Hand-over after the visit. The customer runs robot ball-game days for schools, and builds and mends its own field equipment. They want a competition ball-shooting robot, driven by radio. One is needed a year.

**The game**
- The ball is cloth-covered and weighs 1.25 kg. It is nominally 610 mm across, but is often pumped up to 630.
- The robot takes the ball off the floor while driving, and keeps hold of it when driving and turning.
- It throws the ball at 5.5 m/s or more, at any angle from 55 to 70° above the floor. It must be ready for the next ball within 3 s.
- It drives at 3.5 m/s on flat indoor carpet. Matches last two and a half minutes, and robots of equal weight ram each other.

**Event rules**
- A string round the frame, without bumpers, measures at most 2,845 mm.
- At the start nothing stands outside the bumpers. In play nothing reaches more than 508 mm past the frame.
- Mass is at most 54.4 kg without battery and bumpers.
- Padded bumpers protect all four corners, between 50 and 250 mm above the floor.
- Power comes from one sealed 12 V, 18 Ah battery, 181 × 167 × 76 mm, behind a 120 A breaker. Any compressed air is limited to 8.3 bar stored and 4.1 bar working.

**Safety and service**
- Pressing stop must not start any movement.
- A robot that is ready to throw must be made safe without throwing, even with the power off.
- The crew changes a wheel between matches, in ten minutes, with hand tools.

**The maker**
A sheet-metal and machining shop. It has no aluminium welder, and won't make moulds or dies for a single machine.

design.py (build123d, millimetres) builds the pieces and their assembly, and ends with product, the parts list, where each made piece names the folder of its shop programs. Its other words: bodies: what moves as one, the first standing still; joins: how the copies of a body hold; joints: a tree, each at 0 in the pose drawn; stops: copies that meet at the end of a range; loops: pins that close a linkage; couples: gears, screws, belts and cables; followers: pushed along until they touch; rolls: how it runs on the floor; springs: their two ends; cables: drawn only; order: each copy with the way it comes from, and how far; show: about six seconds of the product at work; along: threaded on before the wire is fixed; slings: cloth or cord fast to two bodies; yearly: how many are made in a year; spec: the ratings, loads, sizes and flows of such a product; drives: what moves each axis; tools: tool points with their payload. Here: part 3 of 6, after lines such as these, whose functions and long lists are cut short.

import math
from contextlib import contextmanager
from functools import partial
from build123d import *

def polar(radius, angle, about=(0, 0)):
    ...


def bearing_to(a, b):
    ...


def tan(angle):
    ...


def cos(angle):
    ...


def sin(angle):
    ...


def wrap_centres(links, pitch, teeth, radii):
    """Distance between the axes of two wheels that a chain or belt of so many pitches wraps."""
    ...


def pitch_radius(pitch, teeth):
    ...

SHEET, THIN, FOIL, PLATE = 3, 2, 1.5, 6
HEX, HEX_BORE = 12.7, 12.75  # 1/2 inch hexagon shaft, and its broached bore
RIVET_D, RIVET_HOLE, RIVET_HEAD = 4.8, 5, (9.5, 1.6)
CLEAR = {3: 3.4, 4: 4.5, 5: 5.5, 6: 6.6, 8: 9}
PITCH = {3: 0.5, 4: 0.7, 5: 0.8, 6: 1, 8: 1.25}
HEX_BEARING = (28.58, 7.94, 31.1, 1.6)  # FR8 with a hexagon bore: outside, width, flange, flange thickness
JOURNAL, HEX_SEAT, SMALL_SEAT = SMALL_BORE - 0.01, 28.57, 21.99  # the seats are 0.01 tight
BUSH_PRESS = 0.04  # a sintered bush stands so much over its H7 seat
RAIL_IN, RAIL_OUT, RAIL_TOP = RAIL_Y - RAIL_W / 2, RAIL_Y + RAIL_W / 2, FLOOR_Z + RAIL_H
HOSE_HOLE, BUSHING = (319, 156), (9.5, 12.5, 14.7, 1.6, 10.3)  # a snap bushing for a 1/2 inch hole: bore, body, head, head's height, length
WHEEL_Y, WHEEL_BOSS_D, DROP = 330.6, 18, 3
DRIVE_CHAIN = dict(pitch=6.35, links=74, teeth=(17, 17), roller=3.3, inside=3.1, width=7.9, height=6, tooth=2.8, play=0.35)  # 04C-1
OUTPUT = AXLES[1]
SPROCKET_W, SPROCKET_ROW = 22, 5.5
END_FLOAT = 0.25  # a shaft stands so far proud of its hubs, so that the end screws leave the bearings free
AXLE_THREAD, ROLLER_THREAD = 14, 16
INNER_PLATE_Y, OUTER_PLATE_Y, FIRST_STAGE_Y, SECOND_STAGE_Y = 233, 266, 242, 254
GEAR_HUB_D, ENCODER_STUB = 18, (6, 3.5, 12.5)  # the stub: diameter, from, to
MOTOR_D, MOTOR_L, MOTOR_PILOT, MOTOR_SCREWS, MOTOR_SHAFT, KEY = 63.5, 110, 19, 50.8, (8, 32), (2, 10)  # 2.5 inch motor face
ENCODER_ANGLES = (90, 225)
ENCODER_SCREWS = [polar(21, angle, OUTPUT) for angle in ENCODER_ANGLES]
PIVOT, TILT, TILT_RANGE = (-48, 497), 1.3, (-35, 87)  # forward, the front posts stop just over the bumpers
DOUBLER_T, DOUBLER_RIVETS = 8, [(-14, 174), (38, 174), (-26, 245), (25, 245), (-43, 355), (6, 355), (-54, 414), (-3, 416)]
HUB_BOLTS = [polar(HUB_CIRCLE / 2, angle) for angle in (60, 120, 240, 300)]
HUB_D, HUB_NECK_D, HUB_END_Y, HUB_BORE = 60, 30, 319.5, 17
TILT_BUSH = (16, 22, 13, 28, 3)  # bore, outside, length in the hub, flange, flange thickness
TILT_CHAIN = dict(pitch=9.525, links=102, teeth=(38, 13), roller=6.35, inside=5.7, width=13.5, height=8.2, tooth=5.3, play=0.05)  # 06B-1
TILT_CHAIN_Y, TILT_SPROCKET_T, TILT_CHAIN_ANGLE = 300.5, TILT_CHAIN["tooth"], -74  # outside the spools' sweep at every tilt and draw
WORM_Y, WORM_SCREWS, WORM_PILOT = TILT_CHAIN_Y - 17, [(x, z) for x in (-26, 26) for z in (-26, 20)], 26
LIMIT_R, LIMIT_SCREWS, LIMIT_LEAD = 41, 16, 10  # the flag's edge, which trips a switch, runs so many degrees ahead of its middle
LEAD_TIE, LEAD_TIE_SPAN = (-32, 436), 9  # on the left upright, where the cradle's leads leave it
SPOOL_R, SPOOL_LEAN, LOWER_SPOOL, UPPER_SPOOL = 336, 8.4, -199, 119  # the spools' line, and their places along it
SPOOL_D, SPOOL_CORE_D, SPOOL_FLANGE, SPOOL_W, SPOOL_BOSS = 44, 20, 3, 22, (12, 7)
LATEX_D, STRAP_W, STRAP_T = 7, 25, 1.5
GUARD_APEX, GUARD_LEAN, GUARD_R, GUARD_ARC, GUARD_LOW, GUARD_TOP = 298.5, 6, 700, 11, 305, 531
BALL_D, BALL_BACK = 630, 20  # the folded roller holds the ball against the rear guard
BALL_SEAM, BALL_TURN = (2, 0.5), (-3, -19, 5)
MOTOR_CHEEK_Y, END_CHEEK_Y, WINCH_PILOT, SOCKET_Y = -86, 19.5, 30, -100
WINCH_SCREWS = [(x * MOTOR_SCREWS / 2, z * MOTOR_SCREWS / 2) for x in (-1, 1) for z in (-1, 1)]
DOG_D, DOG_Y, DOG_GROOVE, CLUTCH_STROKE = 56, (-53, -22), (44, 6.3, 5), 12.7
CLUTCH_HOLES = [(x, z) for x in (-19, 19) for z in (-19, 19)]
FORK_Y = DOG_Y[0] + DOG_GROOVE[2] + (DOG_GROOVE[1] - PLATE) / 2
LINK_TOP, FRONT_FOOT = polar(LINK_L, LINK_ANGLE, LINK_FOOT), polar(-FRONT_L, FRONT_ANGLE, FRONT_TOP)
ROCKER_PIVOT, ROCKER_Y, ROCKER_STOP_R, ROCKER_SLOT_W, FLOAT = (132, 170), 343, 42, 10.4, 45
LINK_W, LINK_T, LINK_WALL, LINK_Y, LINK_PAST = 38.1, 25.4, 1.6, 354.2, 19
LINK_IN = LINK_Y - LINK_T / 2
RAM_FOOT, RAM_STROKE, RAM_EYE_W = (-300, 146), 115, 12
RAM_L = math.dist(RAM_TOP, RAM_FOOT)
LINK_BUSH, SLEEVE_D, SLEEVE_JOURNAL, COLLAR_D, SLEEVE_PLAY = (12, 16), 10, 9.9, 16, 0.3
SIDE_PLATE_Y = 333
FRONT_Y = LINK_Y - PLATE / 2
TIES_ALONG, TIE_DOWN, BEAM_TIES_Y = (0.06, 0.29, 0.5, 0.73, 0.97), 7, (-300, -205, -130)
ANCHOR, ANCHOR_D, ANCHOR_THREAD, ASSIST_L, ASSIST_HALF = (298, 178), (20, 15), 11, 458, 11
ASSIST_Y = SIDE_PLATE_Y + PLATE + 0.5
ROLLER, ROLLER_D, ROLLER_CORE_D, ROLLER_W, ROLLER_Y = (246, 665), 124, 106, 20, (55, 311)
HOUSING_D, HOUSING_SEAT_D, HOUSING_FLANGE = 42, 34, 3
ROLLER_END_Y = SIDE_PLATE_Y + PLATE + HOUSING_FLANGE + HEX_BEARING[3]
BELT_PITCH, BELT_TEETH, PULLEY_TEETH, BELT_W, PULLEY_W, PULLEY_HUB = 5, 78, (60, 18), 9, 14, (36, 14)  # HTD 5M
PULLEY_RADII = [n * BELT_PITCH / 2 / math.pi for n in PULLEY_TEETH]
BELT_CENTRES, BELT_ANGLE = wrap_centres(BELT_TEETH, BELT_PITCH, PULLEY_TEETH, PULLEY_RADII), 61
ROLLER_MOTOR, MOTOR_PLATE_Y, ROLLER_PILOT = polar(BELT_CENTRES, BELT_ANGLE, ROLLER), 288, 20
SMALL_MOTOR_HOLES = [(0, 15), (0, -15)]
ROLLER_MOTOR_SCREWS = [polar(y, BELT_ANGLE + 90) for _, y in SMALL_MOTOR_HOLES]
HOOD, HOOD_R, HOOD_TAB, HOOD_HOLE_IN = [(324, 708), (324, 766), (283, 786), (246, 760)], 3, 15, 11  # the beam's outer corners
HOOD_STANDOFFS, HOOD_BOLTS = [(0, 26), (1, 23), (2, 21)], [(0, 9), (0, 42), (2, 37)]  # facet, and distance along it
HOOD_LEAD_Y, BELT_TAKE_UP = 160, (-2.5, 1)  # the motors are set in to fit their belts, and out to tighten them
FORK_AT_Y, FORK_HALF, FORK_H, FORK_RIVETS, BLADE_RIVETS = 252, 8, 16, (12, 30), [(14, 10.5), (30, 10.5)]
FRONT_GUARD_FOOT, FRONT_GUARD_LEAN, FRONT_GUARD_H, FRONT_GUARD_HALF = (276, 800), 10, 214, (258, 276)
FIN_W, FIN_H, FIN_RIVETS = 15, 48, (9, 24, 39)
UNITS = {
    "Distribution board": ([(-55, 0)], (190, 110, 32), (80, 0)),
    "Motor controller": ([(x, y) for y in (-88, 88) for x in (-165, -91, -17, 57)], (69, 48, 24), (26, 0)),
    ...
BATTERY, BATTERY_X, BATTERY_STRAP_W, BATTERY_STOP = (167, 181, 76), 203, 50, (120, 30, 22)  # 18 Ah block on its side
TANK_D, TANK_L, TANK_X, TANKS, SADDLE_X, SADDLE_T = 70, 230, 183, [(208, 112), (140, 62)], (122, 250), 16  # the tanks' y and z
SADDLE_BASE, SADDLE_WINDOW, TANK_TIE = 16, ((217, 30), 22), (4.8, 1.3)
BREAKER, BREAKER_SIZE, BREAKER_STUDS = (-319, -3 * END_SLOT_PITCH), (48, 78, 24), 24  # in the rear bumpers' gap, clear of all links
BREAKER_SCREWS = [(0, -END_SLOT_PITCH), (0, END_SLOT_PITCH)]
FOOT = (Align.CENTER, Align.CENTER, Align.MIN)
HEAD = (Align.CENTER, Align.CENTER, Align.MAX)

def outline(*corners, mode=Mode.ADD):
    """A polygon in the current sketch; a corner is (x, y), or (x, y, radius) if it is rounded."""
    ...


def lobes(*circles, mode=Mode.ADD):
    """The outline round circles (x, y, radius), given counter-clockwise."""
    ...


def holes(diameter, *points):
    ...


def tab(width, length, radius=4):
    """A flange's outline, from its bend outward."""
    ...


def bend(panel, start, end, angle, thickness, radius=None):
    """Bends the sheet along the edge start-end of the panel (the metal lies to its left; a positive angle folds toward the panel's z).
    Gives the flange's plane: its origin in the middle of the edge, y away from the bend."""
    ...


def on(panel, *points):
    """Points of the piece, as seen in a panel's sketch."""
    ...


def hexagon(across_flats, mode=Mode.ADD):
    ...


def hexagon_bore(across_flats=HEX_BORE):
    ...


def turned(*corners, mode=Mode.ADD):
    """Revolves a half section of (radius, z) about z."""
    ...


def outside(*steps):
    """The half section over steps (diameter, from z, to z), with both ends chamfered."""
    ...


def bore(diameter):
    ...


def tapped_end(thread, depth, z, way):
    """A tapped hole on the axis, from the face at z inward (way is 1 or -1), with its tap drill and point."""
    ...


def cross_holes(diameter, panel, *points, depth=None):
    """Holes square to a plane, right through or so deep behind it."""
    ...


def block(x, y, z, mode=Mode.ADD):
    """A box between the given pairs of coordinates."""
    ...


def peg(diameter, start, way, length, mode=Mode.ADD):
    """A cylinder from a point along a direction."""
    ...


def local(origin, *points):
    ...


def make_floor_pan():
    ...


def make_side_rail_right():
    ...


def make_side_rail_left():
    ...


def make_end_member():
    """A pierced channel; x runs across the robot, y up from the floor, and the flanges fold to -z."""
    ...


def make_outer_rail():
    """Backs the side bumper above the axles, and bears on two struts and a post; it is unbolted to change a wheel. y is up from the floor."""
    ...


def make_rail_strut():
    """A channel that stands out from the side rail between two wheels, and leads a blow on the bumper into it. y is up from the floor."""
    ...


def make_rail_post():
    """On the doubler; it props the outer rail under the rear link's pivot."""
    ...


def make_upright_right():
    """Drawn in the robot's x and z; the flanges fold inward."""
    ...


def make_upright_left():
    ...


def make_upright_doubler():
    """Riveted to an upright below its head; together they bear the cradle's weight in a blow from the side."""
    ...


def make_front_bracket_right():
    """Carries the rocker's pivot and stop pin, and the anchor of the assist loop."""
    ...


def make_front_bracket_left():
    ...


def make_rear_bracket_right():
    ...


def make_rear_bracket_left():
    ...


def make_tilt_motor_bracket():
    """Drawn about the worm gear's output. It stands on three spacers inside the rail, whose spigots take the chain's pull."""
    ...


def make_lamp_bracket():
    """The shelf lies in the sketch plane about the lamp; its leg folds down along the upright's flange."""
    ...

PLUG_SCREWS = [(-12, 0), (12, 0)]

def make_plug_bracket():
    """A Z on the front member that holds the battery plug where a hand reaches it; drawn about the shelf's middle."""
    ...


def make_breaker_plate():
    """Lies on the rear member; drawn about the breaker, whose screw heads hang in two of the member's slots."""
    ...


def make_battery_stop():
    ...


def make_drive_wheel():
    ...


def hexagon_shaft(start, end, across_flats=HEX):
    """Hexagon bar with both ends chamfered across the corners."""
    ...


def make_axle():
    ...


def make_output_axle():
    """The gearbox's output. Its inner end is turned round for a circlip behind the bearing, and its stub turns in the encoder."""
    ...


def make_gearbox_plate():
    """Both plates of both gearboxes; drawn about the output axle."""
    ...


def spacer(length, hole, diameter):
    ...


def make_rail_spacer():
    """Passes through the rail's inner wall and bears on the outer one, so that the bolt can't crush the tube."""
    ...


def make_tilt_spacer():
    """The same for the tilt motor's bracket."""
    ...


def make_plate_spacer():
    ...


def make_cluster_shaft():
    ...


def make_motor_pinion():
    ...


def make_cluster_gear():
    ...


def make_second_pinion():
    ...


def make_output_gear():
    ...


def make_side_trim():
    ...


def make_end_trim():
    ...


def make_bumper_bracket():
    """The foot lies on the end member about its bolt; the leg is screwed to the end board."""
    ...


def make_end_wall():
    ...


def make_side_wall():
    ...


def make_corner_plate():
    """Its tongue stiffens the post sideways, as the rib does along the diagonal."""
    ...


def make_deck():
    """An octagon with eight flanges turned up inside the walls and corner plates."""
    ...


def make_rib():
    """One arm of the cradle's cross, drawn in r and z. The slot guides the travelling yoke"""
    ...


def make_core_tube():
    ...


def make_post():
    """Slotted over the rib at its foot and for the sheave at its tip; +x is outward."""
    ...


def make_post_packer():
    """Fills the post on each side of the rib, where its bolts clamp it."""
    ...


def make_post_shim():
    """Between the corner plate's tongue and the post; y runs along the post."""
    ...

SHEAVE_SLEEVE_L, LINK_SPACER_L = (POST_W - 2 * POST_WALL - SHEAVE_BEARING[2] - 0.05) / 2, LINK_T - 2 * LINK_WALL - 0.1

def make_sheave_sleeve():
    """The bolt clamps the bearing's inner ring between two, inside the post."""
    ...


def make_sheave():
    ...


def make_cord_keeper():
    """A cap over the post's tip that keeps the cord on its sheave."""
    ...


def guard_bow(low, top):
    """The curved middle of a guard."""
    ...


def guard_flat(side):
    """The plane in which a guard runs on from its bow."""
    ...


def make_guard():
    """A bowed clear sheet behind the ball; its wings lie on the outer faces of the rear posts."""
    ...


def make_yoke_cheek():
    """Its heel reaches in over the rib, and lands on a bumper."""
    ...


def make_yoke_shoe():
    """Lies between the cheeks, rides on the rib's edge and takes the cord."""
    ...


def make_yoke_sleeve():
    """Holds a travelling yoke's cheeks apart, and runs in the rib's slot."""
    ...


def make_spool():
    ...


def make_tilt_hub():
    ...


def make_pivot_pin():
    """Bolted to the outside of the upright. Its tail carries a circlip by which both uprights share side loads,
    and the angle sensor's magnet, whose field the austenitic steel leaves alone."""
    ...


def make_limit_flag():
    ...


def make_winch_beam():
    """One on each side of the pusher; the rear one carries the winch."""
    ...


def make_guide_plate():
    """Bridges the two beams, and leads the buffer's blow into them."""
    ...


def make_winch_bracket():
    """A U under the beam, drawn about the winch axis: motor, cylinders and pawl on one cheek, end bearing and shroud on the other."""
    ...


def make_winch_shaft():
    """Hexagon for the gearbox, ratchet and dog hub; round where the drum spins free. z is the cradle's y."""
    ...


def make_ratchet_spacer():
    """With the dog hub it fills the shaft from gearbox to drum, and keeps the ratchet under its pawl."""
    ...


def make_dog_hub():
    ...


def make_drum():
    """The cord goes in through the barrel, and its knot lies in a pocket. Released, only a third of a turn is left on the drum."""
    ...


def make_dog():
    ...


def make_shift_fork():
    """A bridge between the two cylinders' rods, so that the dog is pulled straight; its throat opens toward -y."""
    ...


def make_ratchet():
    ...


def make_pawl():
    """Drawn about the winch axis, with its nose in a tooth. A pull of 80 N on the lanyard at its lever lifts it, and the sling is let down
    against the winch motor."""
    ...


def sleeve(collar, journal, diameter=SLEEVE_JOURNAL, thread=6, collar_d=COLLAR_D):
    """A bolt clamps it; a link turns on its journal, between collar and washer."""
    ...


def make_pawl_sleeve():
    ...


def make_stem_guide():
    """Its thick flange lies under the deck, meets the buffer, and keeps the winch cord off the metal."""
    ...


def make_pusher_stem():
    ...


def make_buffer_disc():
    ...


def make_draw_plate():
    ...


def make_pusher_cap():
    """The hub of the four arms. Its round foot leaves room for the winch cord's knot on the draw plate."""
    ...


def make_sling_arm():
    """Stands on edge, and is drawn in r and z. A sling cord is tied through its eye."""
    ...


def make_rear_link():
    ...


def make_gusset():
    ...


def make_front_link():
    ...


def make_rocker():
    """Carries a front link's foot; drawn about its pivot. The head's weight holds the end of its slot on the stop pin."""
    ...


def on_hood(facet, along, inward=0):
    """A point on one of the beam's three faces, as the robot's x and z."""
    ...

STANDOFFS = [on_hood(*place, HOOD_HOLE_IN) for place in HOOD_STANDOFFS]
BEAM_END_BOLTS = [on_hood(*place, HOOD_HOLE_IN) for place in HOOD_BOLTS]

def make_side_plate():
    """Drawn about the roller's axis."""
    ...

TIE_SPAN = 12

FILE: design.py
def make_roller_beam():
    """A clear hood of three faces over the roller's motors, with tabs at both ends; drawn about the motors' axis."""
    angles = [bearing_to(a, b) for a, b in zip(HOOD, HOOD[1:])]
    folds = [0, *[(b - a) % 360 for a, b in zip(angles, angles[1:])], 0]
    half = SIDE_PLATE_Y - THIN - HOOD_R
    place = lambda point, y=0: (point[0] - ROLLER_MOTOR[0], y, point[1] - ROLLER_MOTOR[1])
    face = Plane(place(on_hood(0, 0, THIN)), x_dir=(0, 1, 0), z_dir=(1, 0, 0))
    with BuildPart() as beam:
        for k in range(3):
            start, end = [(HOOD_R + THIN) * tan(fold / 2) for fold in folds[k:k + 2]]
            width = math.dist(HOOD[k], HOOD[k + 1]) - start - end
            with BuildSketch(face):
                tab(2 * half, width, 0)
                if k == 1:
                    holes(14, *[(side * HOOD_LEAD_Y, width / 2) for side in (-1, 1)])
                    holes(RIVET_HOLE, *[(y, width / 2 + way * TIE_SPAN / 2) for y in BEAM_TIES_Y for way in (-1, 1)])
                if k == 2:
                    holes(RIVET_HOLE, *[(side * FORK_AT_Y, along - start) for side in (-1, 1) for along in FORK_RIVETS])
            extrude(amount=THIN)
            low, high = (2 if k else 0), width - (2 if k < 2 else 0)
            cuts = [HOOD_TAB * tan(fold / 2) for fold in folds[k:k + 2]]
            for side in (-1, 1):
                ear = bend(face, *[(side * half, low), (side * half, high)][::side], -90, THIN, HOOD_R)
                reach, (left, right) = (high - low) / 2, cuts[::-side]
                with BuildSketch(ear):
                    outline((-reach, 0), (reach, 0), (reach - right, HOOD_TAB, 2), (left - reach, HOOD_TAB, 2))
                    bolts = [point for point, (facet, _) in zip(BEAM_END_BOLTS, HOOD_BOLTS) if facet == k]
                    holes(CLEAR[4], *on(ear, *map(place, (STANDOFFS[k], *bolts))))
                extrude(amount=THIN)
            if k < 2:
                face = bend(face, (half, width), (-half, width), -folds[k + 1], THIN, HOOD_R)
    return beam.part


def make_stow_fork():
    """A short channel on the beam's rear face; x runs down that face. A fin is riveted inside its outer cheek."""
    start, end = min(FORK_RIVETS) - 8, max(FORK_RIVETS) + 8
    corners = (start, 2 * FOIL, 0), (end, 2 * FOIL, 0), (end, FORK_H, 3), (start - 16, FORK_H, 2), (start - 16, FORK_H / 2, 2)
    with BuildPart() as fork:
        with BuildSketch():
            outline((start, -FORK_HALF), (end, -FORK_HALF), (end, FORK_HALF), (start, FORK_HALF))
            holes(RIVET_HOLE, *[(x, 0) for x in FORK_RIVETS])
        extrude(amount=FOIL)
        for side in (-1, 1):
            cheek = bend(Plane.XY, *[(end, side * FORK_HALF), (start, side * FORK_HALF)][::side], 90, FOIL)
            with BuildSketch(cheek):
                outline(*[(*on(cheek, (x, 0, z))[0], radius) for x, z, radius in corners])
                holes(RIVET_HOLE, *on(cheek, *[(x, 0, z) for x, z in BLADE_RIVETS]))
            extrude(amount=FOIL, dir=cheek.z_dir)
    return fork.part


FRONT_GUARD = Pos(FRONT_GUARD_FOOT[0], 0, FRONT_GUARD_FOOT[1]) * Rot(0, FRONT_GUARD_LEAN, 0) * Plane.YZ.location  # x across, y up, z forward
BLADE_Y = FORK_AT_Y + FORK_HALF + FOIL
FIN_EDGE = (BLADE_Y - 2 * FOIL - (GUARD_R + 3 * FOIL) * sin(GUARD_ARC)) / cos(GUARD_ARC)  # where a fin begins to bend, along the guard's flat


def fin_place(side):
    return FRONT_GUARD * guard_flat(side).location * Pos(0, 0, FOIL)


def fin_rivets(side):
    return [(side * (FIN_EDGE - FIN_W / 2), y) for y in FIN_RIVETS]


def make_front_guard():
    """A bowed clear sheet on the roller beam. With the intake folded it closes the cradle between the front posts; it leaves with the head."""
    low, top = [(half - GUARD_R * sin(GUARD_ARC)) / cos(GUARD_ARC) for half in FRONT_GUARD_HALF]
    with BuildPart() as guard:
        guard_bow(0, FRONT_GUARD_H)
        for side in (-1, 1):
            flat = guard_flat(side)
            with BuildSketch(flat):
                outline(*[(0, 0), (side * low, 0, 3), (side * top, FRONT_GUARD_H, 6), (0, FRONT_GUARD_H)][::side])
                holes(RIVET_HOLE, *fin_rivets(side))
            extrude(amount=FOIL, dir=flat.z_dir)
    return guard.part


def make_stow_fin_left():
    """Its flange is riveted to the front guard, and its blade into a fork on the roller beam."""
    with BuildPart() as fin:
        with BuildSketch():
            outline((FIN_EDGE - FIN_W, 0, 3), (FIN_EDGE, 0), (FIN_EDGE, FIN_H), (FIN_EDGE - FIN_W, FIN_H, 3))
            holes(RIVET_HOLE, *fin_rivets(1))
        extrude(amount=FOIL)
        blade = bend(Plane.XY, (FIN_EDGE, 0), (FIN_EDGE, FIN_H), 90 + GUARD_ARC, FOIL)

        def in_fork(along, above):
            x, z = on_hood(2, along, -above)
            return on(blade, (fin_place(1).inverse() * Pos(x, BLADE_Y, z)).position)[0]

        (first, height), (last, _) = BLADE_RIVETS
        with BuildSketch(blade):
            outline(
                (-FIN_H / 2, 0), (FIN_H / 2, 0), (*in_fork(last + 6, FORK_H + 2), 3), (*in_fork(last + 6, height - 5.5), 3),
                (*in_fork(first - 6, height - 5.5), 3), (-FIN_H / 2, 5, 3)
            )
            holes(RIVET_HOLE, *[in_fork(*point) for point in BLADE_RIVETS])
        extrude(amount=FOIL, dir=blade.z_dir)
    return fin.part


def make_stow_fin_right():
    return mirror(make_stow_fin_left(), Plane.YZ)


def make_motor_plate():
    """Its slots run along the belt."""
    slots = [polar(-sum(BELT_TAKE_UP) / 2, BELT_ANGLE, point) for point in local(ROLLER_MOTOR, *STANDOFFS)]
    with BuildPart() as plate:
        with BuildSketch():
            Circle(21)
            for point in slots:
                lobes((0, 0, 14), (*point, 7))
            holes(ROLLER_PILOT + 0.2, (0, 0))
            holes(CLEAR[4], *ROLLER_MOTOR_SCREWS)
            with Locations(*slots):
                SlotCenterToCenter(BELT_TAKE_UP[1] - BELT_TAKE_UP[0], CLEAR[4], rotation=BELT_ANGLE, mode=Mode.SUBTRACT)
        extrude(amount=SHEET)
    return plate.part


def make_roller_shaft():
    half = ROLLER_END_Y + END_FLOAT
    with BuildPart() as shaft:
        hexagon_shaft(-half, half)
        tapped_end(6, ROLLER_THREAD, -half, 1)
        tapped_end(6, ROLLER_THREAD, half, -1)
    return shaft.part


def make_bearing_housing():
    with BuildPart() as housing:
        turned(*outside((HOUSING_SEAT_D - 0.15, 0, PLATE), (HOUSING_D, PLATE, PLATE + HOUSING_FLANGE)))
        bore(HEX_SEAT)
    return housing.part


def make_roller_spacer():
    """Between an end wheel and the inner ring of its bearing."""
    with BuildPart() as tube:
        turned(*outside((WHEEL_BOSS_D, 0, ROLLER_END_Y - HEX_BEARING[1] - ROLLER_Y[1] - ROLLER_W)))
        bore(15)
    return tube.part


def make_link_foot_sleeve():
    return sleeve(LINK_IN - RAIL_OUT - SHEET - DOUBLER_T - SLEEVE_PLAY / 2, LINK_T, LINK_BUSH[0] - 0.05, 8, 20)


def make_link_top_sleeve():
    """Its collar carries the assist strap, its journal the side plate."""
    return sleeve(LINK_IN - SIDE_PLATE_Y - PLATE - SLEEVE_PLAY / 2, PLATE, collar_d=14)


def make_front_top_sleeve():
    return sleeve(FRONT_Y - SIDE_PLATE_Y - PLATE - SLEEVE_PLAY / 2, PLATE)


def make_bracket_sleeve():
    return sleeve(FRONT_Y - RAIL_OUT - PLATE - SLEEVE_PLAY / 2, PLATE, collar_d=24)


def make_rocker_sleeve():
    """One is the rocker's pivot, the other its stop pin."""
    return sleeve(ROCKER_Y - RAIL_OUT - DOUBLER_T - SLEEVE_PLAY / 2, PLATE)


def make_front_foot_sleeve():
    return sleeve(FRONT_Y - ROCKER_Y - PLATE - SLEEVE_PLAY / 2, PLATE)


def make_clevis_spacer():
    """Two meet inside the cylinder's eye, so that the bolt clamps them and leaves the eye free."""
    return sleeve((LINK_T - RAM_EYE_W - SLEEVE_PLAY) / 2, (RAM_EYE_W - SLEEVE_PLAY) / 2, collar_d=14)


def make_link_spacer():
    """Inside the rear link's top, so that the bolt can't crush the tube."""
    return spacer(LINK_SPACER_L, CLEAR[6], 12)


ASSIST_FOLD_R, ASSIST_FOLD, ASSIST_NECK = 5.5, 198, 9

LOOP_Y = ASSIST_Y - ASSIST_FOLD_R


def make_loop_anchor():
    groove = LOOP_Y - RAIL_OUT
    with BuildPart() as anchor:
        turned(*outside((ANCHOR_D[0], 0, groove - 4), (ANCHOR_D[1], groove - 4, groove + 4), (ANCHOR_D[0], groove + 4, groove + 7)))
        tapped_end(6, ANCHOR_THREAD, 0, 1)
    return anchor.part


def make_assist_strap():
    """Hangs on the rear link's top pin; its gathered end is folded through the latex loop and sewn back."""
    half, neck = STRAP_W / 2, ASSIST_NECK / 2
    with BuildPart() as strap:
        with BuildSketch():
            outline(
                (-half, -half, 10), (ASSIST_L - 30, -half), (ASSIST_L - 8, -neck), (ASSIST_L, -neck), (ASSIST_L, neck), (ASSIST_L - 8, neck),
                (ASSIST_L - 30, half), (-half, half, 10)
            )
            holes(14.3, (0, 0))
        extrude(amount=STRAP_T)
        back = ASSIST_FOLD_R / tan((ASSIST_FOLD - 180) / 2) - 1
        with BuildSketch(bend(Plane.XY, (ASSIST_L, -neck), (ASSIST_L, neck), ASSIST_FOLD, STRAP_T, ASSIST_FOLD_R)):
            outline((-neck, 0), (neck, 0), (neck, 6), (half, back - 6), (half, back), (-half, back), (-half, back - 6), (-neck, 6))
        extrude(amount=STRAP_T)
    return strap.part


# ---------------------------------------------------------------- bought fasteners

SCREWS = {  # name, and head diameter and height by thread
    "ISO4762": ("Cap screw", {3: (5.5, 3), 4: (7, 4), 5: (8.5, 5), 6: (10, 6), 8: (13, 8)}),
    "ISO7380": ("Button screw", {3: (5.7, 1.65), 4: (7.6, 2.2), 5: (9.5, 2.75), 6: (10.5, 3.3), 8: (14, 4.4)}),
    "ISO4017": ("Hexagon bolt", {5: (8, 3.5), 6: (10, 4)}),
}
LOCK_NUTS = {4: (7, 3.2, 5), 5: (8, 4.7, 6.2), 6: (10, 5.2, 7), 8: (13, 6.8, 9.2)}  # across flats, hexagon's height, height
LARGE_WASHERS = {4: (4.3, 12, 1), 6: (6.4, 18, 1.6), 8: (8.4, 24, 2)}  # ISO 7093
WASHER_M5 = (5.3, 15, 2)  # DIN 7349: thick enough to bridge a spigot's hole


def make_screw(standard, thread, length):
    head, height = SCREWS[standard][1][thread]
    with BuildPart() as screw:
        Cylinder(thread / 2, length, align=HEAD)
        if standard == "ISO4017":
            with BuildSketch():
                hexagon(head)
            extrude(amount=height)
        else:
            crown = (0.2 * head, height) if standard == "ISO7380" else (0.45 * head, height)
            turned((0, 0), (head / 2, 0), (head / 2, height * (0.3 if standard == "ISO7380" else 0.9)), crown, (0, height))
            with BuildSketch(Plane.XY.offset(height)):
                hexagon(thread * (0.6 if standard == "ISO7380" else 0.8))
            extrude(amount=-height / 2, mode=Mode.SUBTRACT)
    return screw.part


def make_tapping_screw(length):
    with BuildPart() as screw:
        turned((0, -length), (0.4, -length), (2.1, 3.4 - length), (2.1, 0), (4, 0), (4, 2), (2.6, 3.5), (0, 3.5))
    return screw.part


def make_wood_screw(length):
    with BuildPart() as screw:
        turned((0, -length), (2, 5 - length), (2, -2), (4, 0), (0, 0))
    return screw.part


def make_lock_nut(thread):
    across_flats, flats, height = LOCK_NUTS[thread]
    with BuildPart() as nut:
        with BuildSketch():
            hexagon(across_flats)
        extrude(amount=flats)
        Cylinder(0.45 * across_flats, height, align=FOOT)
        bore(thread)
    return nut.part


def make_ring(inner, outer, length):
    """Washers, shims and plain bushes."""
    with BuildPart() as ring:
        Cylinder(outer / 2, length, align=FOOT)
        bore(inner)
    return ring.part


def make_rod(diameter, length, align=HEAD):
    with BuildPart() as rod:
        Cylinder(diameter / 2, length, align=align)
    return rod.part


def make_blind_rivet(grip):
    head, height = RIVET_HEAD
    with BuildPart() as rivet:
        turned(
            (0, height), (0.22 * head, height), (head / 2, 0.5), (head / 2, 0), (RIVET_D / 2, 0), (RIVET_D / 2, -grip), (3.5, -grip),
            (3.5, -grip - 2), (2.4, -grip - RIVET_D), (0, -grip - RIVET_D)
        )
    return rivet.part


def make_standoff(thread, across_flats, length):
    with BuildPart() as standoff:
        with BuildSketch():
            hexagon(across_flats)
            holes(thread, (0, 0))
        extrude(amount=length)
    return standoff.part


def make_circlip(size, gap):
    inner, lug = size[0] / 2, 3.3
    with BuildPart() as ring:
        with BuildSketch():
            with Locations((0, 0.35)):
                Circle(inner + 1.45)
            with Locations((0, -inner)):
                RectangleRounded(gap + 2 * lug, 2 * lug - 1.4, 1.5)
                Rectangle(gap, 4 * lug - inner, mode=Mode.SUBTRACT)
            holes(2 * inner, (0, 0))
            holes(1.7, *[(side * (gap + lug) / 2, -inner - 0.9) for side in (-1, 1)])
        extrude(amount=size[1])
    return ring.part


def make_staple():
    with BuildPart() as staple:
        block((-5.7, 5.7), (-0.375, 0.375), (-7.4, 0.6))
        block((-5.1, 5.1), (-1, 1), (-8, 0), Mode.SUBTRACT)
    return staple.part


TIE_LOOP, LEAD_TIE_LOOP, TIE_W = (7.7, 11.5), (2 * LEAD_TIE_SPAN - 4.3, 13), 2.5


def make_cable_tie(loop):
    """Closed; the origin is the middle of the loop's floor."""
    half, height = loop[0] / 2, loop[1]
    with BuildPart() as tie:
        with BuildSketch():
            outline((-half - 1, -1, 1), (half + 1, -1, 1), (half + 1, height + 1, 4), (-half - 1, height + 1, 4))
            outline((-half, 0), (half, 0), (half, height, 3), (-half, height, 3), mode=Mode.SUBTRACT)
        extrude(amount=TIE_W / 2, both=True)
        block((-2.3, 2.3), (height + 0.5, height + 4.5), (-2.3, 2.3))
    return tie.part


def make_tank_tie():
    (width, thickness), radius = TANK_TIE, TANK_D / 2
    with BuildPart() as tie:
        Cylinder(radius + thickness, width)
        block((radius, radius + 5.6), (-4, 4), (width / 2 - 7.9, width / 2))
        bore(TANK_D)
    return tie.part


def make_bushing():
    inner, body, head, lip, length = BUSHING
    barb, tip = body / 2 + 0.5, lip - length
    with BuildPart() as bushing:
        turned(
            (inner / 2, lip, 0.6), (head / 2, lip, 0.6), (head / 2, 0), (body / 2, 0), (body / 2, -SHEET - 0.1), (barb, -SHEET - 0.1),
            (body / 2 - 0.3, tip), (inner / 2 + 0.5, tip), (inner / 2 + 0.5, 0)
        )
        with Locations((0, 0, tip)), PolarLocations(0, 2, angular_range=180):
            Box(head, 2, -tip, align=FOOT, mode=Mode.SUBTRACT)
    return bushing.part


# ---------------------------------------------------------------- bought bearings, chains and belts: a flange bears on z = 0

HEX_RACE_D, SMALL_RACE_D = 19, 14


def make_outer_ring(size, race):
    diameter, width, flange, lip = size
    with BuildPart() as ring:
        turned(
            (race / 2 + 0.05, lip), (flange / 2, lip), (flange / 2, 0), (diameter / 2, 0), (diameter / 2, lip - width), (race / 2 + 0.05, lip - width)
        )
    return ring.part


def make_inner_ring(size, race, diameter=None):
    with BuildPart() as ring:
        with BuildSketch(Plane.XY.offset(size[3])):
            Circle(race / 2)
            if diameter:
                holes(diameter, (0, 0))
            else:
                hexagon(HEX + 0.02, Mode.SUBTRACT)
        extrude(amount=-size[1])
    return ring.part


def make_tilt_bush():
    inner, outer, length, flange, lip = TILT_BUSH
    with BuildPart() as bush:
        turned((inner / 2, lip), (flange / 2, lip), (flange / 2, 0), *[((outer + BUSH_PRESS) / 2, z) for z in (0, -length)], (inner / 2, -length))
    return bush.part


def chain_pins(chain):
    """The pins of a closed chain, clockwise from the top of the first sprocket; the second lies on +x."""
    pitch, teeth = chain["pitch"], chain["teeth"]
    radii = [pitch_radius(pitch, n) for n in teeth]
    centres = wrap_centres(chain["links"], pitch, teeth, radii)
    lean = math.degrees(math.asin((radii[0] - radii[1]) / centres))
    run, wrap = centres * cos(lean) / pitch, teeth[1] * (0.5 - lean / 180)
    pins = []
    for s in range(chain["links"]):
        if s < run:
            pins.append(polar(s * pitch, -lean, polar(radii[0], 90 - lean)))
        elif s < run + wrap:
            pins.append(polar(radii[1], 90 - lean - (s - run) * 360 / teeth[1], (centres, 0)))
        elif s < 2 * run + wrap:
            pins.append(polar((s - run - wrap) * pitch, 180 + lean, polar(radii[1], lean - 90, (centres, 0))))
        else:
            pins.append(polar(radii[0], lean - 90 - (s - 2 * run - wrap) * 360 / teeth[0]))
    return pins, radii, centres, math.ceil(run)


def loop_band(radii, centres, inside, outside):
    """The sketch of a band round two wheels, from so far inside their radii to so far outside."""
    lobes((0, 0, radii[0] + outside), (centres, 0, radii[1] + outside))
    lobes((0, 0, radii[0] - inside), (centres, 0, radii[1] - inside), mode=Mode.SUBTRACT)


def make_chain(chain, turnbuckle=None):
    pins, radii, centres, run = chain_pins(chain)
    with BuildPart() as links:
        with BuildSketch():
            with Locations(*pins):
                Circle(chain["roller"] / 2)
        extrude(amount=chain["width"] / 2, both=True)
        for side in (-1, 1):
            with BuildSketch(Plane.XY.offset(side * chain["inside"] / 2)):
                loop_band(radii, centres, chain["height"] / 2, chain["height"] / 2)
            extrude(amount=side * chain["width"] / 5)
        if turnbuckle:
            start = Vector(pins[run // 2 - 1])
            peg(turnbuckle[0], start, Vector(pins[run // 2]) - start, turnbuckle[1])
    return links.part


def sprocket_teeth(chain, teeth, middle, turn=0):
    """One row of teeth about z = middle, with a gap at the given angle."""
    radius, seat = pitch_radius(chain["pitch"], teeth), chain["roller"] / 2 + chain["play"]
    with BuildSketch(mode=Mode.PRIVATE) as gap:
        lobes((radius, 0, seat), (radius + chain["roller"], 0, 1.55 * seat))
    with BuildSketch(Plane.XY.offset(middle)) as row:
        Circle(radius + 0.4 * chain["roller"])
        with PolarLocations(0, teeth, turn):
            add(gap.sketch, mode=Mode.SUBTRACT)
    extrude(row.sketch, amount=chain["tooth"] / 2, both=True)


def make_drive_sprocket():
    hub = 2 * pitch_radius(DRIVE_CHAIN["pitch"], DRIVE_CHAIN["teeth"][0]) - DRIVE_CHAIN["height"] - 0.04
    with BuildPart() as sprocket:
        turned(*outside((WHEEL_BOSS_D, 0, 1.2), (hub, 1.2, SPROCKET_W - 1.2), (WHEEL_BOSS_D, SPROCKET_W - 1.2, SPROCKET_W)))
        for row in (-1, 1):
            sprocket_teeth(DRIVE_CHAIN, DRIVE_CHAIN["teeth"][0], SPROCKET_W / 2 + row * SPROCKET_ROW)
        hexagon_bore()
    return sprocket.part


def tilt_gaps():
    """The directions, on the robot, of one gap of the large sprocket and one of the small."""
    pins, _, centres, first = chain_pins(TILT_CHAIN)
    return TILT_CHAIN_ANGLE + bearing_to((0, 0), pins[0]), TILT_CHAIN_ANGLE + bearing_to((centres, 0), pins[first])


def make_tilt_sprocket():
    with BuildPart() as sprocket:
        sprocket_teeth(TILT_CHAIN, TILT_CHAIN["teeth"][0], TILT_SPROCKET_T / 2, tilt_gaps()[0] + TILT)
        bore(HUB_NECK_D + 0.1)
        cross_holes(CLEAR[5], Plane.XY, *HUB_BOLTS)
    return sprocket.part


WORM_SHOULDER, WORM_END = 4, TILT_CHAIN_Y + TILT_SPROCKET_T / 2 - WORM_Y
WORM_SHAFT_END = WORM_END - 0.3  # short of the sprocket's face, so that the end screw clamps it on the shoulder


def make_tilt_pinion():
    with BuildPart() as sprocket:
        turned(*outside((24, WORM_SHOULDER, WORM_END)))
        sprocket_teeth(TILT_CHAIN, TILT_CHAIN["teeth"][1], TILT_CHAIN_Y - WORM_Y)
        hexagon_bore()
    return sprocket.part


BELT_BODY = (0.57, 1.1)  # inside and outside the pitch line


def make_belt():
    with BuildPart() as belt:
        with BuildSketch():
            loop_band(PULLEY_RADII, BELT_CENTRES, *BELT_BODY)
        extrude(amount=BELT_W / 2, both=True)
    return belt.part


def pulley_rim(radius):
    return 2 * (radius - BELT_BODY[0]) - 0.02


def make_roller_pulley():
    """Without flanges, so that the belt slides on from the side."""
    with BuildPart() as pulley:
        turned(*outside((PULLEY_HUB[0], -PULLEY_HUB[1], 0), (pulley_rim(PULLEY_RADII[0]), 0, PULLEY_W)))
        hexagon_bore()
    return pulley.part


def make_motor_pulley():
    rim = pulley_rim(PULLEY_RADII[1])
    with BuildPart() as pulley:
        turned(*outside((rim + 6, 0, 1.5), (rim, 1.5, PULLEY_W - 1.5), (rim + 6, PULLEY_W - 1.5, PULLEY_W)))
        bore(8.02)
        peg(4, (0, 0, PULLEY_W / 2), (1, 0, 0), 2 * PULLEY_RADII[1], Mode.SUBTRACT)
    return pulley.part


def make_roller_core():
    with BuildPart() as core:
        turned(*outside((ROLLER_CORE_D, 0, ROLLER_W)))
        for z in (0, ROLLER_W - 3):
            turned((17, z), (ROLLER_CORE_D / 2 - 5, z), (ROLLER_CORE_D / 2 - 5, z + 3), (17, z + 3), mode=Mode.SUBTRACT)
        hexagon_bore()
    return core.part


def make_roller_tyre():
    with BuildPart() as tyre:
        turned((ROLLER_CORE_D / 2, 0), (ROLLER_D / 2, 0, 3), (ROLLER_D / 2, ROLLER_W, 3), (ROLLER_CORE_D / 2, ROLLER_W))
    return tyre.part


COLLAR, COLLAR_SCREW = (28.6, 10), (10.3, 4)  # the screw: from the axis, and its head from the slit


def make_collar():
    """Slit on +x; its screw goes in from +y."""
    x, y = COLLAR_SCREW
    with BuildPart() as collar:
        turned(*outside((COLLAR[0], 0, COLLAR[1])))
        hexagon_bore(HEX)
        block((0, COLLAR[0]), (-0.6, 0.6), (0, COLLAR[1]), Mode.SUBTRACT)
        for diameter, start in ((3, -COLLAR[0]), (CLEAR[3], 0), (6, y)):
            peg(diameter, (x, start, COLLAR[1] / 2), (0, 1, 0), 2 * COLLAR[0], Mode.SUBTRACT)
    return collar.part


def latex_strands(radius, centres, strands):
    """Loops of latex tube, side by side, round two spools."""
    with BuildSketch(Plane.YZ) as section:
        with Locations(*[(radius, (k - (strands - 1) / 2) * (LATEX_D - 0.2)) for k in range(strands)]):
            Circle(LATEX_D / 2)
    extrude(section.sketch, amount=centres)
    revolve(section.sketch, Axis.Z, 180)
    back = section.sketch.rotate(Axis((centres / 2, 0, 0), (0, 0, 1)), 180)
    extrude(back, amount=centres, dir=(-1, 0, 0))
    revolve(back, Axis((centres, 0, 0), (0, 0, 1)), 180)


SKEIN_BANDS, SKEIN_BAND_L = (0.25, 0.5, 0.75), 5


def make_latex_skein():
    """Short bands keep the two strands of each run together."""
    radius, centres = (SPOOL_CORE_D + LATEX_D) / 2, UPPER_SPOOL - LOWER_SPOOL
    with BuildPart() as skein:
        latex_strands(radius, centres, 2)
        for part in SKEIN_BANDS:
            with BuildSketch(Plane.YZ.offset(part * centres)):
                with Locations((-radius, 0), (radius, 0)):
                    SlotOverall(2 * LATEX_D + 1.4, LATEX_D + 1.6, rotation=90)
            extrude(amount=SKEIN_BAND_L / 2, both=True)
    return skein.part


LOOP_START = ASSIST_L + ASSIST_HALF + 0.5


def make_latex_loop():
    """Hitched round its anchor, and knotted just before it."""
    centres = math.dist(LINK_TOP, ANCHOR) - LOOP_START
    with BuildPart() as loop:
        latex_strands(ASSIST_HALF, centres, 1)
        with Locations((centres, 0, 0)):
            Torus(ASSIST_HALF + 0.2, LATEX_D / 2 + 0.2)
        with Locations(*[Pos(centres - back, ASSIST_HALF) * Rot(0, 90, 0) for back in (20, 25)]):
            Torus(LATEX_D / 2 + 0.5, LATEX_D / 2 - 0.5)
    return loop.part


def make_ball():
    """Its cover is sewn from six panels, which meet like the faces of a cube."""
    (width, depth), radius, span = BALL_SEAM, BALL_D / 2, math.degrees(math.acos(1 / 3))
    with BuildPart() as ball:
        Sphere(radius)
        Sphere(radius - 1, mode=Mode.SUBTRACT)
        with BuildSketch(Plane.XZ.rotated((0, 0, -span / 2))) as groove:
            outline((radius - depth, 0), (radius + depth, -width), (radius + depth, width))
        seam = revolve(groove.sketch, Axis.Z, span, mode=Mode.PRIVATE)
        for axis in (Pos(), Rot(90, 0, 0), Rot(0, 90, 0)):
            for turn in range(45, 360, 90):
                add(axis * Rot(0, 0, turn) * Rot(90, 0, 0) * seam, mode=Mode.SUBTRACT)
    return ball.part


# ---------------------------------------------------------------- bought motors and cylinders: the mounting face is z = 0, the output +z

def tapped(thread, depth, points, z=0, way=-1):
    """The list of a bought unit's tapped holes."""
    return [{"male": False, "d": thread, "pitch": PITCH[thread], "from": [x, y, z], "to": [x, y, z + way * depth]} for x, y in points]


MOTOR_HOLES = [polar(MOTOR_SCREWS / 2, turn) for turn in (90, -90)]
ROTOR, MOTOR_LEAD = (40, -90, -20), 18


def motor_can(top):
    """A 2.5 inch motor's can, with the grommet for its two leads at the rear."""
    turned((0, top - MOTOR_L), (MOTOR_D / 2, top - MOTOR_L, 4), (MOTOR_D / 2, top), (0, top))
    peg(12, (MOTOR_LEAD, 0, top - MOTOR_L), (0, 0, -1), 2)


def make_drive_motor():
    with BuildPart() as motor:
        motor_can(0)
        peg(MOTOR_PILOT, (0, 0, 0), (0, 0, 1), 2.5)
        peg(MOTOR_SHAFT[0] + 0.1, (0, 0, 3), (0, 0, -1), 4 - ROTOR[2], Mode.SUBTRACT)
        peg(ROTOR[0] + 1, (0, 0, ROTOR[1] - 0.1), (0, 0, 1), ROTOR[2] - ROTOR[1] + 0.2, Mode.SUBTRACT)
        cross_holes(5, Plane.XY, *MOTOR_HOLES, depth=10)
    return motor.part


KEY_Z = FIRST_STAGE_Y - INNER_PLATE_Y


def make_motor_key():
    with BuildPart() as key:
        block((MOTOR_SHAFT[0] / 2 - 1.2, MOTOR_SHAFT[0] / 2 + 0.8), (-KEY[0] / 2, KEY[0] / 2), (KEY_Z, KEY_Z + KEY[1]))
    return key.part


def make_drive_rotor():
    with BuildPart() as rotor:
        turned(*outside(ROTOR, (MOTOR_SHAFT[0], ROTOR[2], MOTOR_SHAFT[1])))
        block((MOTOR_SHAFT[0] / 2 - 1.2, MOTOR_SHAFT[0]), (-KEY[0] / 2, KEY[0] / 2), (KEY_Z, KEY_Z + KEY[1]), Mode.SUBTRACT)
    return rotor.part


ENCODER_H, ENCODER_EAR, ENCODER_HUB, ENCODER_SCREW_Z = 15, 3, (14, 4.5, 12.5), 8.5
ENCODER_ACCESS = sum(ENCODER_ANGLES) / 2


def make_encoder():
    """Drawn about the output axle in the robot's x and z; its back is at +z."""
    ears = local(OUTPUT, *ENCODER_SCREWS)
    with BuildPart() as encoder:
        with BuildSketch():
            for ear in ears:
                lobes((0, 0, 16), (*ear, 4))
            holes(CLEAR[3], *ears)
        extrude(amount=ENCODER_EAR)
        Cylinder(16, ENCODER_H, align=FOOT)
        peg(HEX_BEARING[0] + 1, (0, 0, 0), (0, 0, 1), 1, Mode.SUBTRACT)
        peg(21, (0, 0, 0), (0, 0, 1), ENCODER_STUB[1] + 0.5, Mode.SUBTRACT)
        peg(ENCODER_HUB[0] + 0.1, (0, 0, 0), (0, 0, 1), ENCODER_H - 2, Mode.SUBTRACT)
        peg(CLEAR[3], (0, 0, ENCODER_SCREW_Z), (*polar(1, ENCODER_ACCESS), 0), 20, Mode.SUBTRACT)  # for the key to the hub's set screw
    return encoder.part


def make_encoder_hub():
    with BuildPart() as hub:
        turned(*outside(ENCODER_HUB))
        bore(ENCODER_STUB[0] + 0.02)
        peg(3, (0, 0, ENCODER_SCREW_Z), (1, 0, 0), ENCODER_HUB[0], Mode.SUBTRACT)
    return hub.part


WORM_DROP, WORM_BOX = 24, (36, 66, 54, 32)  # half width, depth, below and above the output
WORM_LEAD = (WORM_BOX[0] + MOTOR_L + 2, -WORM_DROP - MOTOR_LEAD, -WORM_BOX[1] / 2)


def make_tilt_gearmotor():
    half, depth, below, above = WORM_BOX
    with BuildPart() as unit:
        with BuildSketch():
            outline((-half, -below, 8), (half, -below, 8), (half, above, 8), (-half, above, 8))
        extrude(amount=-depth)
        peg(WORM_PILOT, (0, 0, 0), (0, 0, 1), SHEET)
        peg(MOTOR_D, (half - 8, -WORM_DROP, -depth / 2), (1, 0, 0), MOTOR_L + 8)
        peg(12, WORM_LEAD, (-1, 0, 0), 2)
        peg(20.1, (0, 0, SHEET), (0, 0, -1), 50, Mode.SUBTRACT)
        peg(30.2, (0, 0, -25.1), (0, 0, -1), 15.2, Mode.SUBTRACT)
        cross_holes(5, Plane.XY, *WORM_SCREWS, depth=12)
    return unit.part


def make_tilt_output():
    with BuildPart() as shaft:
        hexagon_shaft(WORM_SHOULDER, WORM_SHAFT_END)
        turned(*outside((20, -46, -40.2), (30, -40.2, -25.2), (20, -25.2, WORM_SHOULDER)))
        cross_holes(6, Plane.XY.offset(WORM_END), (0, 0), depth=18)
    return shaft.part


PLANETARY_L, SOCKET_DEPTH = 50, MOTOR_CHEEK_Y - SOCKET_Y


def make_winch_gearmotor():
    with BuildPart() as unit:
        with BuildSketch():
            RectangleRounded(MOTOR_D, MOTOR_D, 5)
        extrude(amount=-PLANETARY_L)
        peg(WINCH_PILOT, (0, 0, 0), (0, 0, 1), SHEET)
        motor_can(-PLANETARY_L)
        peg(22.1, (0, 0, SHEET), (0, 0, -1), SHEET + 20.1, Mode.SUBTRACT)
        peg(34.2, (0, 0, -19.9), (0, 0, -1), 8.2, Mode.SUBTRACT)
        cross_holes(5, Plane.XY, *WINCH_SCREWS, depth=8)
    return unit.part


def make_winch_output():
    with BuildPart() as socket:
        turned(*outside((34, -28, -20), (22, -20, SHEET)))
        with BuildSketch(Plane.XY.offset(-SOCKET_DEPTH)):
            hexagon(HEX_BORE)
        extrude(amount=SOCKET_DEPTH + SHEET, mode=Mode.SUBTRACT)
    return socket.part


SMALL_MOTOR, SHAFT_FLAT = (36, 38, 57), 3  # diameter, gearbox, motor; the flat from the shaft's axis
PULLEY_Y = ROLLER_Y[1] - PULLEY_W


def make_roller_gearmotor():
    diameter, gearbox, motor = SMALL_MOTOR
    with BuildPart() as unit:
        turned(
            *outside(
                (13, -gearbox - motor - 4, -gearbox - motor), (diameter - 0.4, -gearbox - motor, -gearbox), (diameter, -gearbox, 0),
                (ROLLER_PILOT, 0, SHEET)
            )
        )
        peg(8.1, (0, 0, SHEET), (0, 0, -1), 20, Mode.SUBTRACT)
        peg(20.2, (0, 0, -14.9), (0, 0, -1), 5.2, Mode.SUBTRACT)
        cross_holes(4, Plane.XY, *SMALL_MOTOR_HOLES, depth=8)
    return unit.part


def make_roller_output():
    start = PULLEY_Y - MOTOR_PLATE_Y
    with BuildPart() as shaft:
        turned(*outside((20, -20, -15), (8, -15, start)))
        peg(8, (0, 0, start - 1), (0, 0, 1), PULLEY_W + 1)
        block((SHAFT_FLAT, 8), (-4, 4), (start, start + PULLEY_W), Mode.SUBTRACT)
    return shaft.part


CLUTCH_BODY, CLUTCH_PORT, CLUTCH_ROD = (54, 50), -9, FORK_Y - MOTOR_CHEEK_Y


def make_clutch_cylinder():
    width, length = CLUTCH_BODY
    with BuildPart() as body:
        with BuildSketch():
            RectangleRounded(width, width, 6)
        extrude(amount=-length)
        peg(12.1, (0, 0, 0), (0, 0, -1), 16, Mode.SUBTRACT)
        peg(40, (0, 0, -15), (0, 0, -1), 8 + CLUTCH_STROKE, Mode.SUBTRACT)
        cross_holes(5, Plane.XY, *CLUTCH_HOLES, depth=10)
        peg(11, (-width / 2, 0, CLUTCH_PORT), (-1, 0, 0), 10)
    return body.part


def make_clutch_rod():
    with BuildPart() as rod:
        turned(*outside((39.9, -23, -15), (12, -15, CLUTCH_ROD)))
        cross_holes(6, Plane.XY.offset(CLUTCH_ROD), (0, 0), depth=14)
    return rod.part


RAM_D, RAM_BODY, RAM_PISTON, RAM_PORTS, RAM_ELBOW = 21.3, (14, 186), (34, 42), (24, 177), 26


def make_intake_cylinder():
    """The rear eye is the origin and the rod points to +x; the two elbows stand on +y."""
    (start, end), (low, high) = RAM_BODY, RAM_PISTON
    with BuildPart() as barrel:
        with BuildSketch():
            lobes((0, 0, 9), (start, 0, 9))
            holes(SLEEVE_D, (0, 0))
        extrude(amount=RAM_EYE_W / 2, both=True)
        peg(RAM_D, (start, 0, 0), (1, 0, 0), end - start)
        peg(16, (end, 0, 0), (1, 0, 0), 14)
        for x in RAM_PORTS:
            peg(10, (x, 0, 0), (0, 1, 0), RAM_ELBOW)
        peg(20, (low, 0, 0), (1, 0, 0), high - low + RAM_STROKE, Mode.SUBTRACT)
        peg(8.1, (high, 0, 0), (1, 0, 0), end, Mode.SUBTRACT)
    return barrel.part


def make_intake_rod():
    low, high = RAM_PISTON
    with BuildPart() as rod:
        peg(19.9, (low, 0, 0), (1, 0, 0), high - low)
        peg(8, (high, 0, 0), (1, 0, 0), RAM_L - high - 14)
        peg(12, (RAM_L - 32, 0, 0), (1, 0, 0), 18)
        with BuildSketch():
            lobes((RAM_L - 15, 0, 5), (RAM_L, 0, 9))
            holes(SLEEVE_D, (RAM_L, 0))
        extrude(amount=PLATE / 2, both=True)
    return rod.part


def make_reed_switch():
    """Its clip snaps over the cylinder's barrel, which runs along x."""
    with BuildPart() as switch:
        peg(RAM_D + 3, (-5, 0, 0), (1, 0, 0), 10)
        block((-11, 11), (-RAM_D / 2 - 6, -RAM_D / 2 + 1), (-3, 3))
        peg(RAM_D, (-11, 0, 0), (1, 0, 0), 22, Mode.SUBTRACT)
        block((-5, 5), (3.2, RAM_D), (-RAM_D, RAM_D), Mode.SUBTRACT)
    return switch.part


# ---------------------------------------------------------------- bought electrics and air parts

def unit_holes(name):
    x, y = UNITS[name][2]
    return [(x, y), (-x, -y)]


def unit_case(name, height, radius=3):
    """A unit's case with its two tapped holes."""
    length, width, _ = UNITS[name][1]
    with BuildSketch() as plan:
        RectangleRounded(length, width, radius)
    extrude(plan.sketch, amount=height)
    cross_holes(4, Plane.XY.offset(8), *unit_holes(name), depth=8)


def socket(x, y, z, size=(10, 10), height=6):
    block((x - size[0] / 2, x + size[0] / 2), (y - size[1] / 2, y + size[1] / 2), (z - height, z))


BRANCHES_X, BRANCH_Y, STUDS, AUXILIARIES_Y = (-66, -22, 22, 66), 47, (86, 18), (-27, -9, 9, 27)


def make_distribution_board():
    with BuildPart() as board:
        unit_case("Distribution board", 14)
        for side in (-1, 1):
            for x in BRANCHES_X:
                socket(x, side * BRANCH_Y, 24, (24, 12), 10)
                socket(x, side * 24, 32, (29, 9), 18)  # a branch breaker
            peg(10, (STUDS[0], side * STUDS[1], 14), (0, 0, 1), 16)
        for y in AUXILIARIES_Y:
            socket(-88, y, 22, (10, 14), 8)
    return board.part


def make_motor_controller():
    """Supply on +y, motor on -y."""
    with BuildPart() as controller:
        unit_case("Motor controller", 12)
        for y in (-10, -5, 0, 5, 10):
            socket(0, y, 24, (60, 2), 12)
        for y in (-19, 19):
            socket(0, y, 18, (20, 8))
        socket(-26, 19, 18, (9, 4))
    return controller.part


def make_robot_controller():
    with BuildPart() as controller:
        unit_case("Robot controller", 60)
        socket(0, -50, 88, (84, 76), 28)
        for y in (2, 26, 50, 74):
            socket(0, y, 88, (72, 22), 28)
    return controller.part


def make_digital_breakout():
    with BuildPart() as breakout:
        unit_case("Digital breakout", 12)
        socket(-26, 0, 20, (12, 70), 8)
        socket(24, 0, 20, (10, 120), 8)
        socket(0, -62, 20, (16, 10), 8)
    return breakout.part


def make_compressor_relay():
    with BuildPart() as relay:
        unit_case("Compressor relay", 20)
        for x in (-20, 0, 20):
            socket(x, 0, 26, (10, 24))
    return relay.part


def gauge(x, y, z):
    peg(10, (x, y, z - 2), (0, 0, 1), 14)
    peg(40, (x, y, z + 12), (0, 0, 1), 18)


def make_storage_manifold():
    """With gauge, pressure switch and vent valve."""
    with BuildPart() as manifold:
        unit_case("Storage manifold", 26)
        gauge(0, 24, 26)
        peg(22, (0, -12, 26), (0, 0, 1), 36)
        peg(12, (-13, 0, 15), (-1, 0, 0), 18)
        for y in (-34, 34):
            peg(11, (13, y, 15), (1, 0, 0), 10)
    return manifold.part


def make_compressor():
    """The relief valve is screwed into the second port of its head, ahead of every hose."""
    with BuildPart() as compressor:
        unit_case("Compressor", 12)
        peg(52, (0, -72, 36), (0, 1, 0), 100)
        block((-25, 25), (26, 72), (12, 66))
        for k in range(6):
            socket(0, 49, 72 + 6 * k, (44 - 10 * (k % 2), 44 - 10 * (k % 2)))
        peg(11, (0, 49, 102), (0, 0, 1), 8)
        peg(12, (0, 40, 95), (0, -1, 0), 38)
    return compressor.part


def make_regulator():
    with BuildPart() as regulator:
        unit_case("Regulator", 40)
        gauge(0, 0, 40)
        for way in (-1, 1):
            peg(11, (way * 20, 0, 28), (way, 0, 0), 8)
    return regulator.part


VALVE_PORTS_X = (-22, -8, 15)  # the two outlets of the intake's valve, and the one of the clutch's


def make_valve_island():
    with BuildPart() as island:
        unit_case("Valve island", 16)
        for x in (-15, 15):
            socket(x, 0, 36, (26, 58), 20)
        for x in VALVE_PORTS_X:
            peg(11, (x, -12, 36), (0, 0, 1), 6)
        for x in VALVE_PORTS_X[:2]:
            peg(6, (x, -23, 36), (0, 0, 1), 3)  # a bleed screw
        socket(0, 22, 42, (40, 10))
        peg(11, (0, 5, 16), (0, 0, 1), 26)
    return island.part


def make_main_breaker():
    """The stop button stands between two studs in rubber boots."""
    width, length, height = BREAKER_SIZE
    with BuildPart() as breaker:
        with BuildSketch():
            RectangleRounded(width, length, 8)
        extrude(amount=height)
        cross_holes(4, Plane.XY.offset(8), *BREAKER_SCREWS, depth=8)
        peg(14, (0, 0, height), (0, 0, 1), 12)
        for way in (-1, 1):
            peg(16, (0, way * BREAKER_STUDS, height), (0, 0, 1), 10)
    return breaker.part


def make_radio_converter():
    with BuildPart() as converter:
        unit_case("Radio converter", 16)
        for x in (-12, 12):
            socket(x, 0, 22)
    return converter.part


def make_radio_bridge():
    with BuildPart() as bridge:
        unit_case("Radio bridge", 22, 14)
        for x in (-20, 20):
            socket(x + 30, 40, 28, (16, 14))
    return bridge.part


BATTERY_POSTS = (68, -BATTERY[1] / 2 + 22), (-68, -BATTERY[1] / 2 + 22)


def make_battery():
    with BuildPart() as battery:
        Box(*BATTERY, align=FOOT)
        fillet(battery.edges().filter_by(Axis.X), 1.5)
        for x, y in BATTERY_POSTS:
            socket(x, y, BATTERY[2] + 6, (12, 14))
    return battery.part


def make_battery_strap():
    """Round the battery and the pan under it, with its buckle on top; z runs along the robot."""
    half, low, high = BATTERY[1] / 2, -THIN, BATTERY[2]
    with BuildPart() as strap:
        with BuildSketch():
            outline(
                (-half - STRAP_T, low - STRAP_T, 2), (half + STRAP_T, low - STRAP_T, 2), (half + STRAP_T, high + STRAP_T, 3),
                (-half - STRAP_T, high + STRAP_T, 3)
            )
            outline((-half, low, 0.5), (half, low, 0.5), (half, high, 1.5), (-half, high, 1.5), mode=Mode.SUBTRACT)
        extrude(amount=BATTERY_STRAP_W / 2, both=True)
        block((-10, 40), (high + 1, high + 10), (-BATTERY_STRAP_W / 2 - 4, BATTERY_STRAP_W / 2 + 4))
    return strap.part


def make_tank():
    half = TANK_L / 2
    with BuildPart() as tank:
        turned(
            (0, -half), (7, -half), (7, 8 - half), (TANK_D / 2, 8 - half, TANK_D / 2 - 8), (TANK_D / 2, half - 8, TANK_D / 2 - 8), (7, half - 8),
            (7, half), (0, half)
        )
    return tank.part


PLUG_SIZE = (48, 70, 16)


def make_plug():
    with BuildPart() as plug:
        with BuildSketch():
            RectangleRounded(PLUG_SIZE[0] - 12, PLUG_SIZE[1], 3)
            RectangleRounded(PLUG_SIZE[0] - 10, 24, 2)
        extrude(amount=PLUG_SIZE[2])
        cross_holes(4, Plane.XY.offset(10), *PLUG_SCREWS, depth=10)
    return plug.part


LAMP_BACK = 30


def make_lamp():
    with BuildPart() as lamp:
        turned((0, -LAMP_BACK), (13, -LAMP_BACK), (13, -12), (15, -12), (15, 0), (22, 0), (22, 8), (21, 8), (17, 27, 6), (0, 27))
    return lamp.part


LIMIT_SIZE = (12, 24, 19)


def make_limit_switch():
    with BuildPart() as switch:
        Box(*LIMIT_SIZE, align=FOOT)
        cross_holes(4, Plane.XY.offset(8), (0, LIMIT_SCREWS / 2), (0, -LIMIT_SCREWS / 2), depth=8)
    return switch.part


DRAW_SWITCH = (7, 38)  # above and below the guide plate's top; it trips 19 before the pusher's stop, and the winch comes to rest within 12


def make_draw_switch():
    with BuildPart() as switch:
        peg(8, (0, 0, -DRAW_SWITCH[1]), (0, 0, 1), sum(DRAW_SWITCH))
    return switch.part

# ---------------------------------------------------------------- parts list

PIECES, MAKERS = {}, {}
SHEET_ALLOY, BAR_ALLOY, SHAFT_ALLOY, STEEL = "aluminium 5052-H32", "aluminium 6061-T6", "aluminium 7075-T6", "alloy steel 42CrMo4"
BLACK, BRIGHT = "black paint", "aluminium"


def made(material, finish, *makers, **words):
    """Lists made pieces, named after their functions."""
    for make in makers:
        folder = make.__name__.removeprefix("make_")
        name = folder.replace("_", " ").capitalize()
        PIECES[name], MAKERS[name] = {"folder": folder, "material": material, "finish": finish, **words}, make


def bought(name, make, description, material=None, finish=None, grams=None, **words):
    facts = {"material": material, "finish": finish, "grams": grams}
    PIECES[name], MAKERS[name] = {"bought": description, **{key: value for key, value in facts.items() if value}, **words}, make
    return name


made(
    SHEET_ALLOY, BLACK, make_floor_pan, make_end_member, make_outer_rail, make_upright_right, make_upright_left, make_front_bracket_right,
    make_front_bracket_left, make_rear_bracket_right, make_rear_bracket_left, make_tilt_motor_bracket, make_lamp_bracket, make_plug_bracket,
    make_side_trim, make_end_trim, make_bumper_bracket, make_end_wall, make_side_wall, make_corner_plate, make_deck, make_rib, make_post_shim,
    make_rail_strut, make_breaker_plate
)

made(
    SHEET_ALLOY, BRIGHT, make_battery_stop, make_cord_keeper, make_stow_fin_left, make_stow_fin_right, make_yoke_cheek, make_yoke_shoe,
    make_winch_bracket, make_guide_plate, make_buffer_disc, make_draw_plate, make_gusset, make_stow_fork, make_motor_plate, make_post_packer
)
made(BAR_ALLOY, BLACK, make_side_rail_right, make_side_rail_left, make_upright_doubler, make_core_tube, make_post)
made(
    BAR_ALLOY, BRIGHT, make_drive_wheel, make_gearbox_plate, make_rail_spacer, make_tilt_spacer, make_plate_spacer, make_sheave, make_spool,
    make_tilt_hub, make_winch_beam, make_pusher_stem, make_rear_link, make_bearing_housing, make_roller_spacer, make_link_top_sleeve,
    make_front_top_sleeve, make_bracket_sleeve, make_clevis_spacer, make_link_spacer, make_loop_anchor, make_rail_post,
    make_front_foot_sleeve, make_ratchet_spacer, make_pusher_cap
)
made(SHAFT_ALLOY, BRIGHT, make_axle, make_output_axle, make_cluster_shaft, make_cluster_gear, make_output_gear, make_roller_shaft, make_drum)
made(
    STEEL, "blackened steel", make_motor_pinion, make_second_pinion, make_winch_shaft, make_dog, make_pawl_sleeve,
    make_link_foot_sleeve, make_sheave_sleeve, make_yoke_sleeve, make_dog_hub, make_rocker_sleeve
)
made(SHAFT_ALLOY, "#f0481c paint", make_sling_arm)
made("stainless steel 303", "stainless steel", make_pivot_pin)
made("mild steel S235", "blackened steel", make_limit_flag, make_rocker)
made("wear steel 450 HB", "blackened steel", make_ratchet, make_pawl, make_shift_fork)
made("acetal (POM)", "white plastic", make_stem_guide)
made("PC", "clear", make_side_plate, make_front_link, make_roller_beam)
made("PC", "clear", make_guard, make_front_guard, flexible=True)
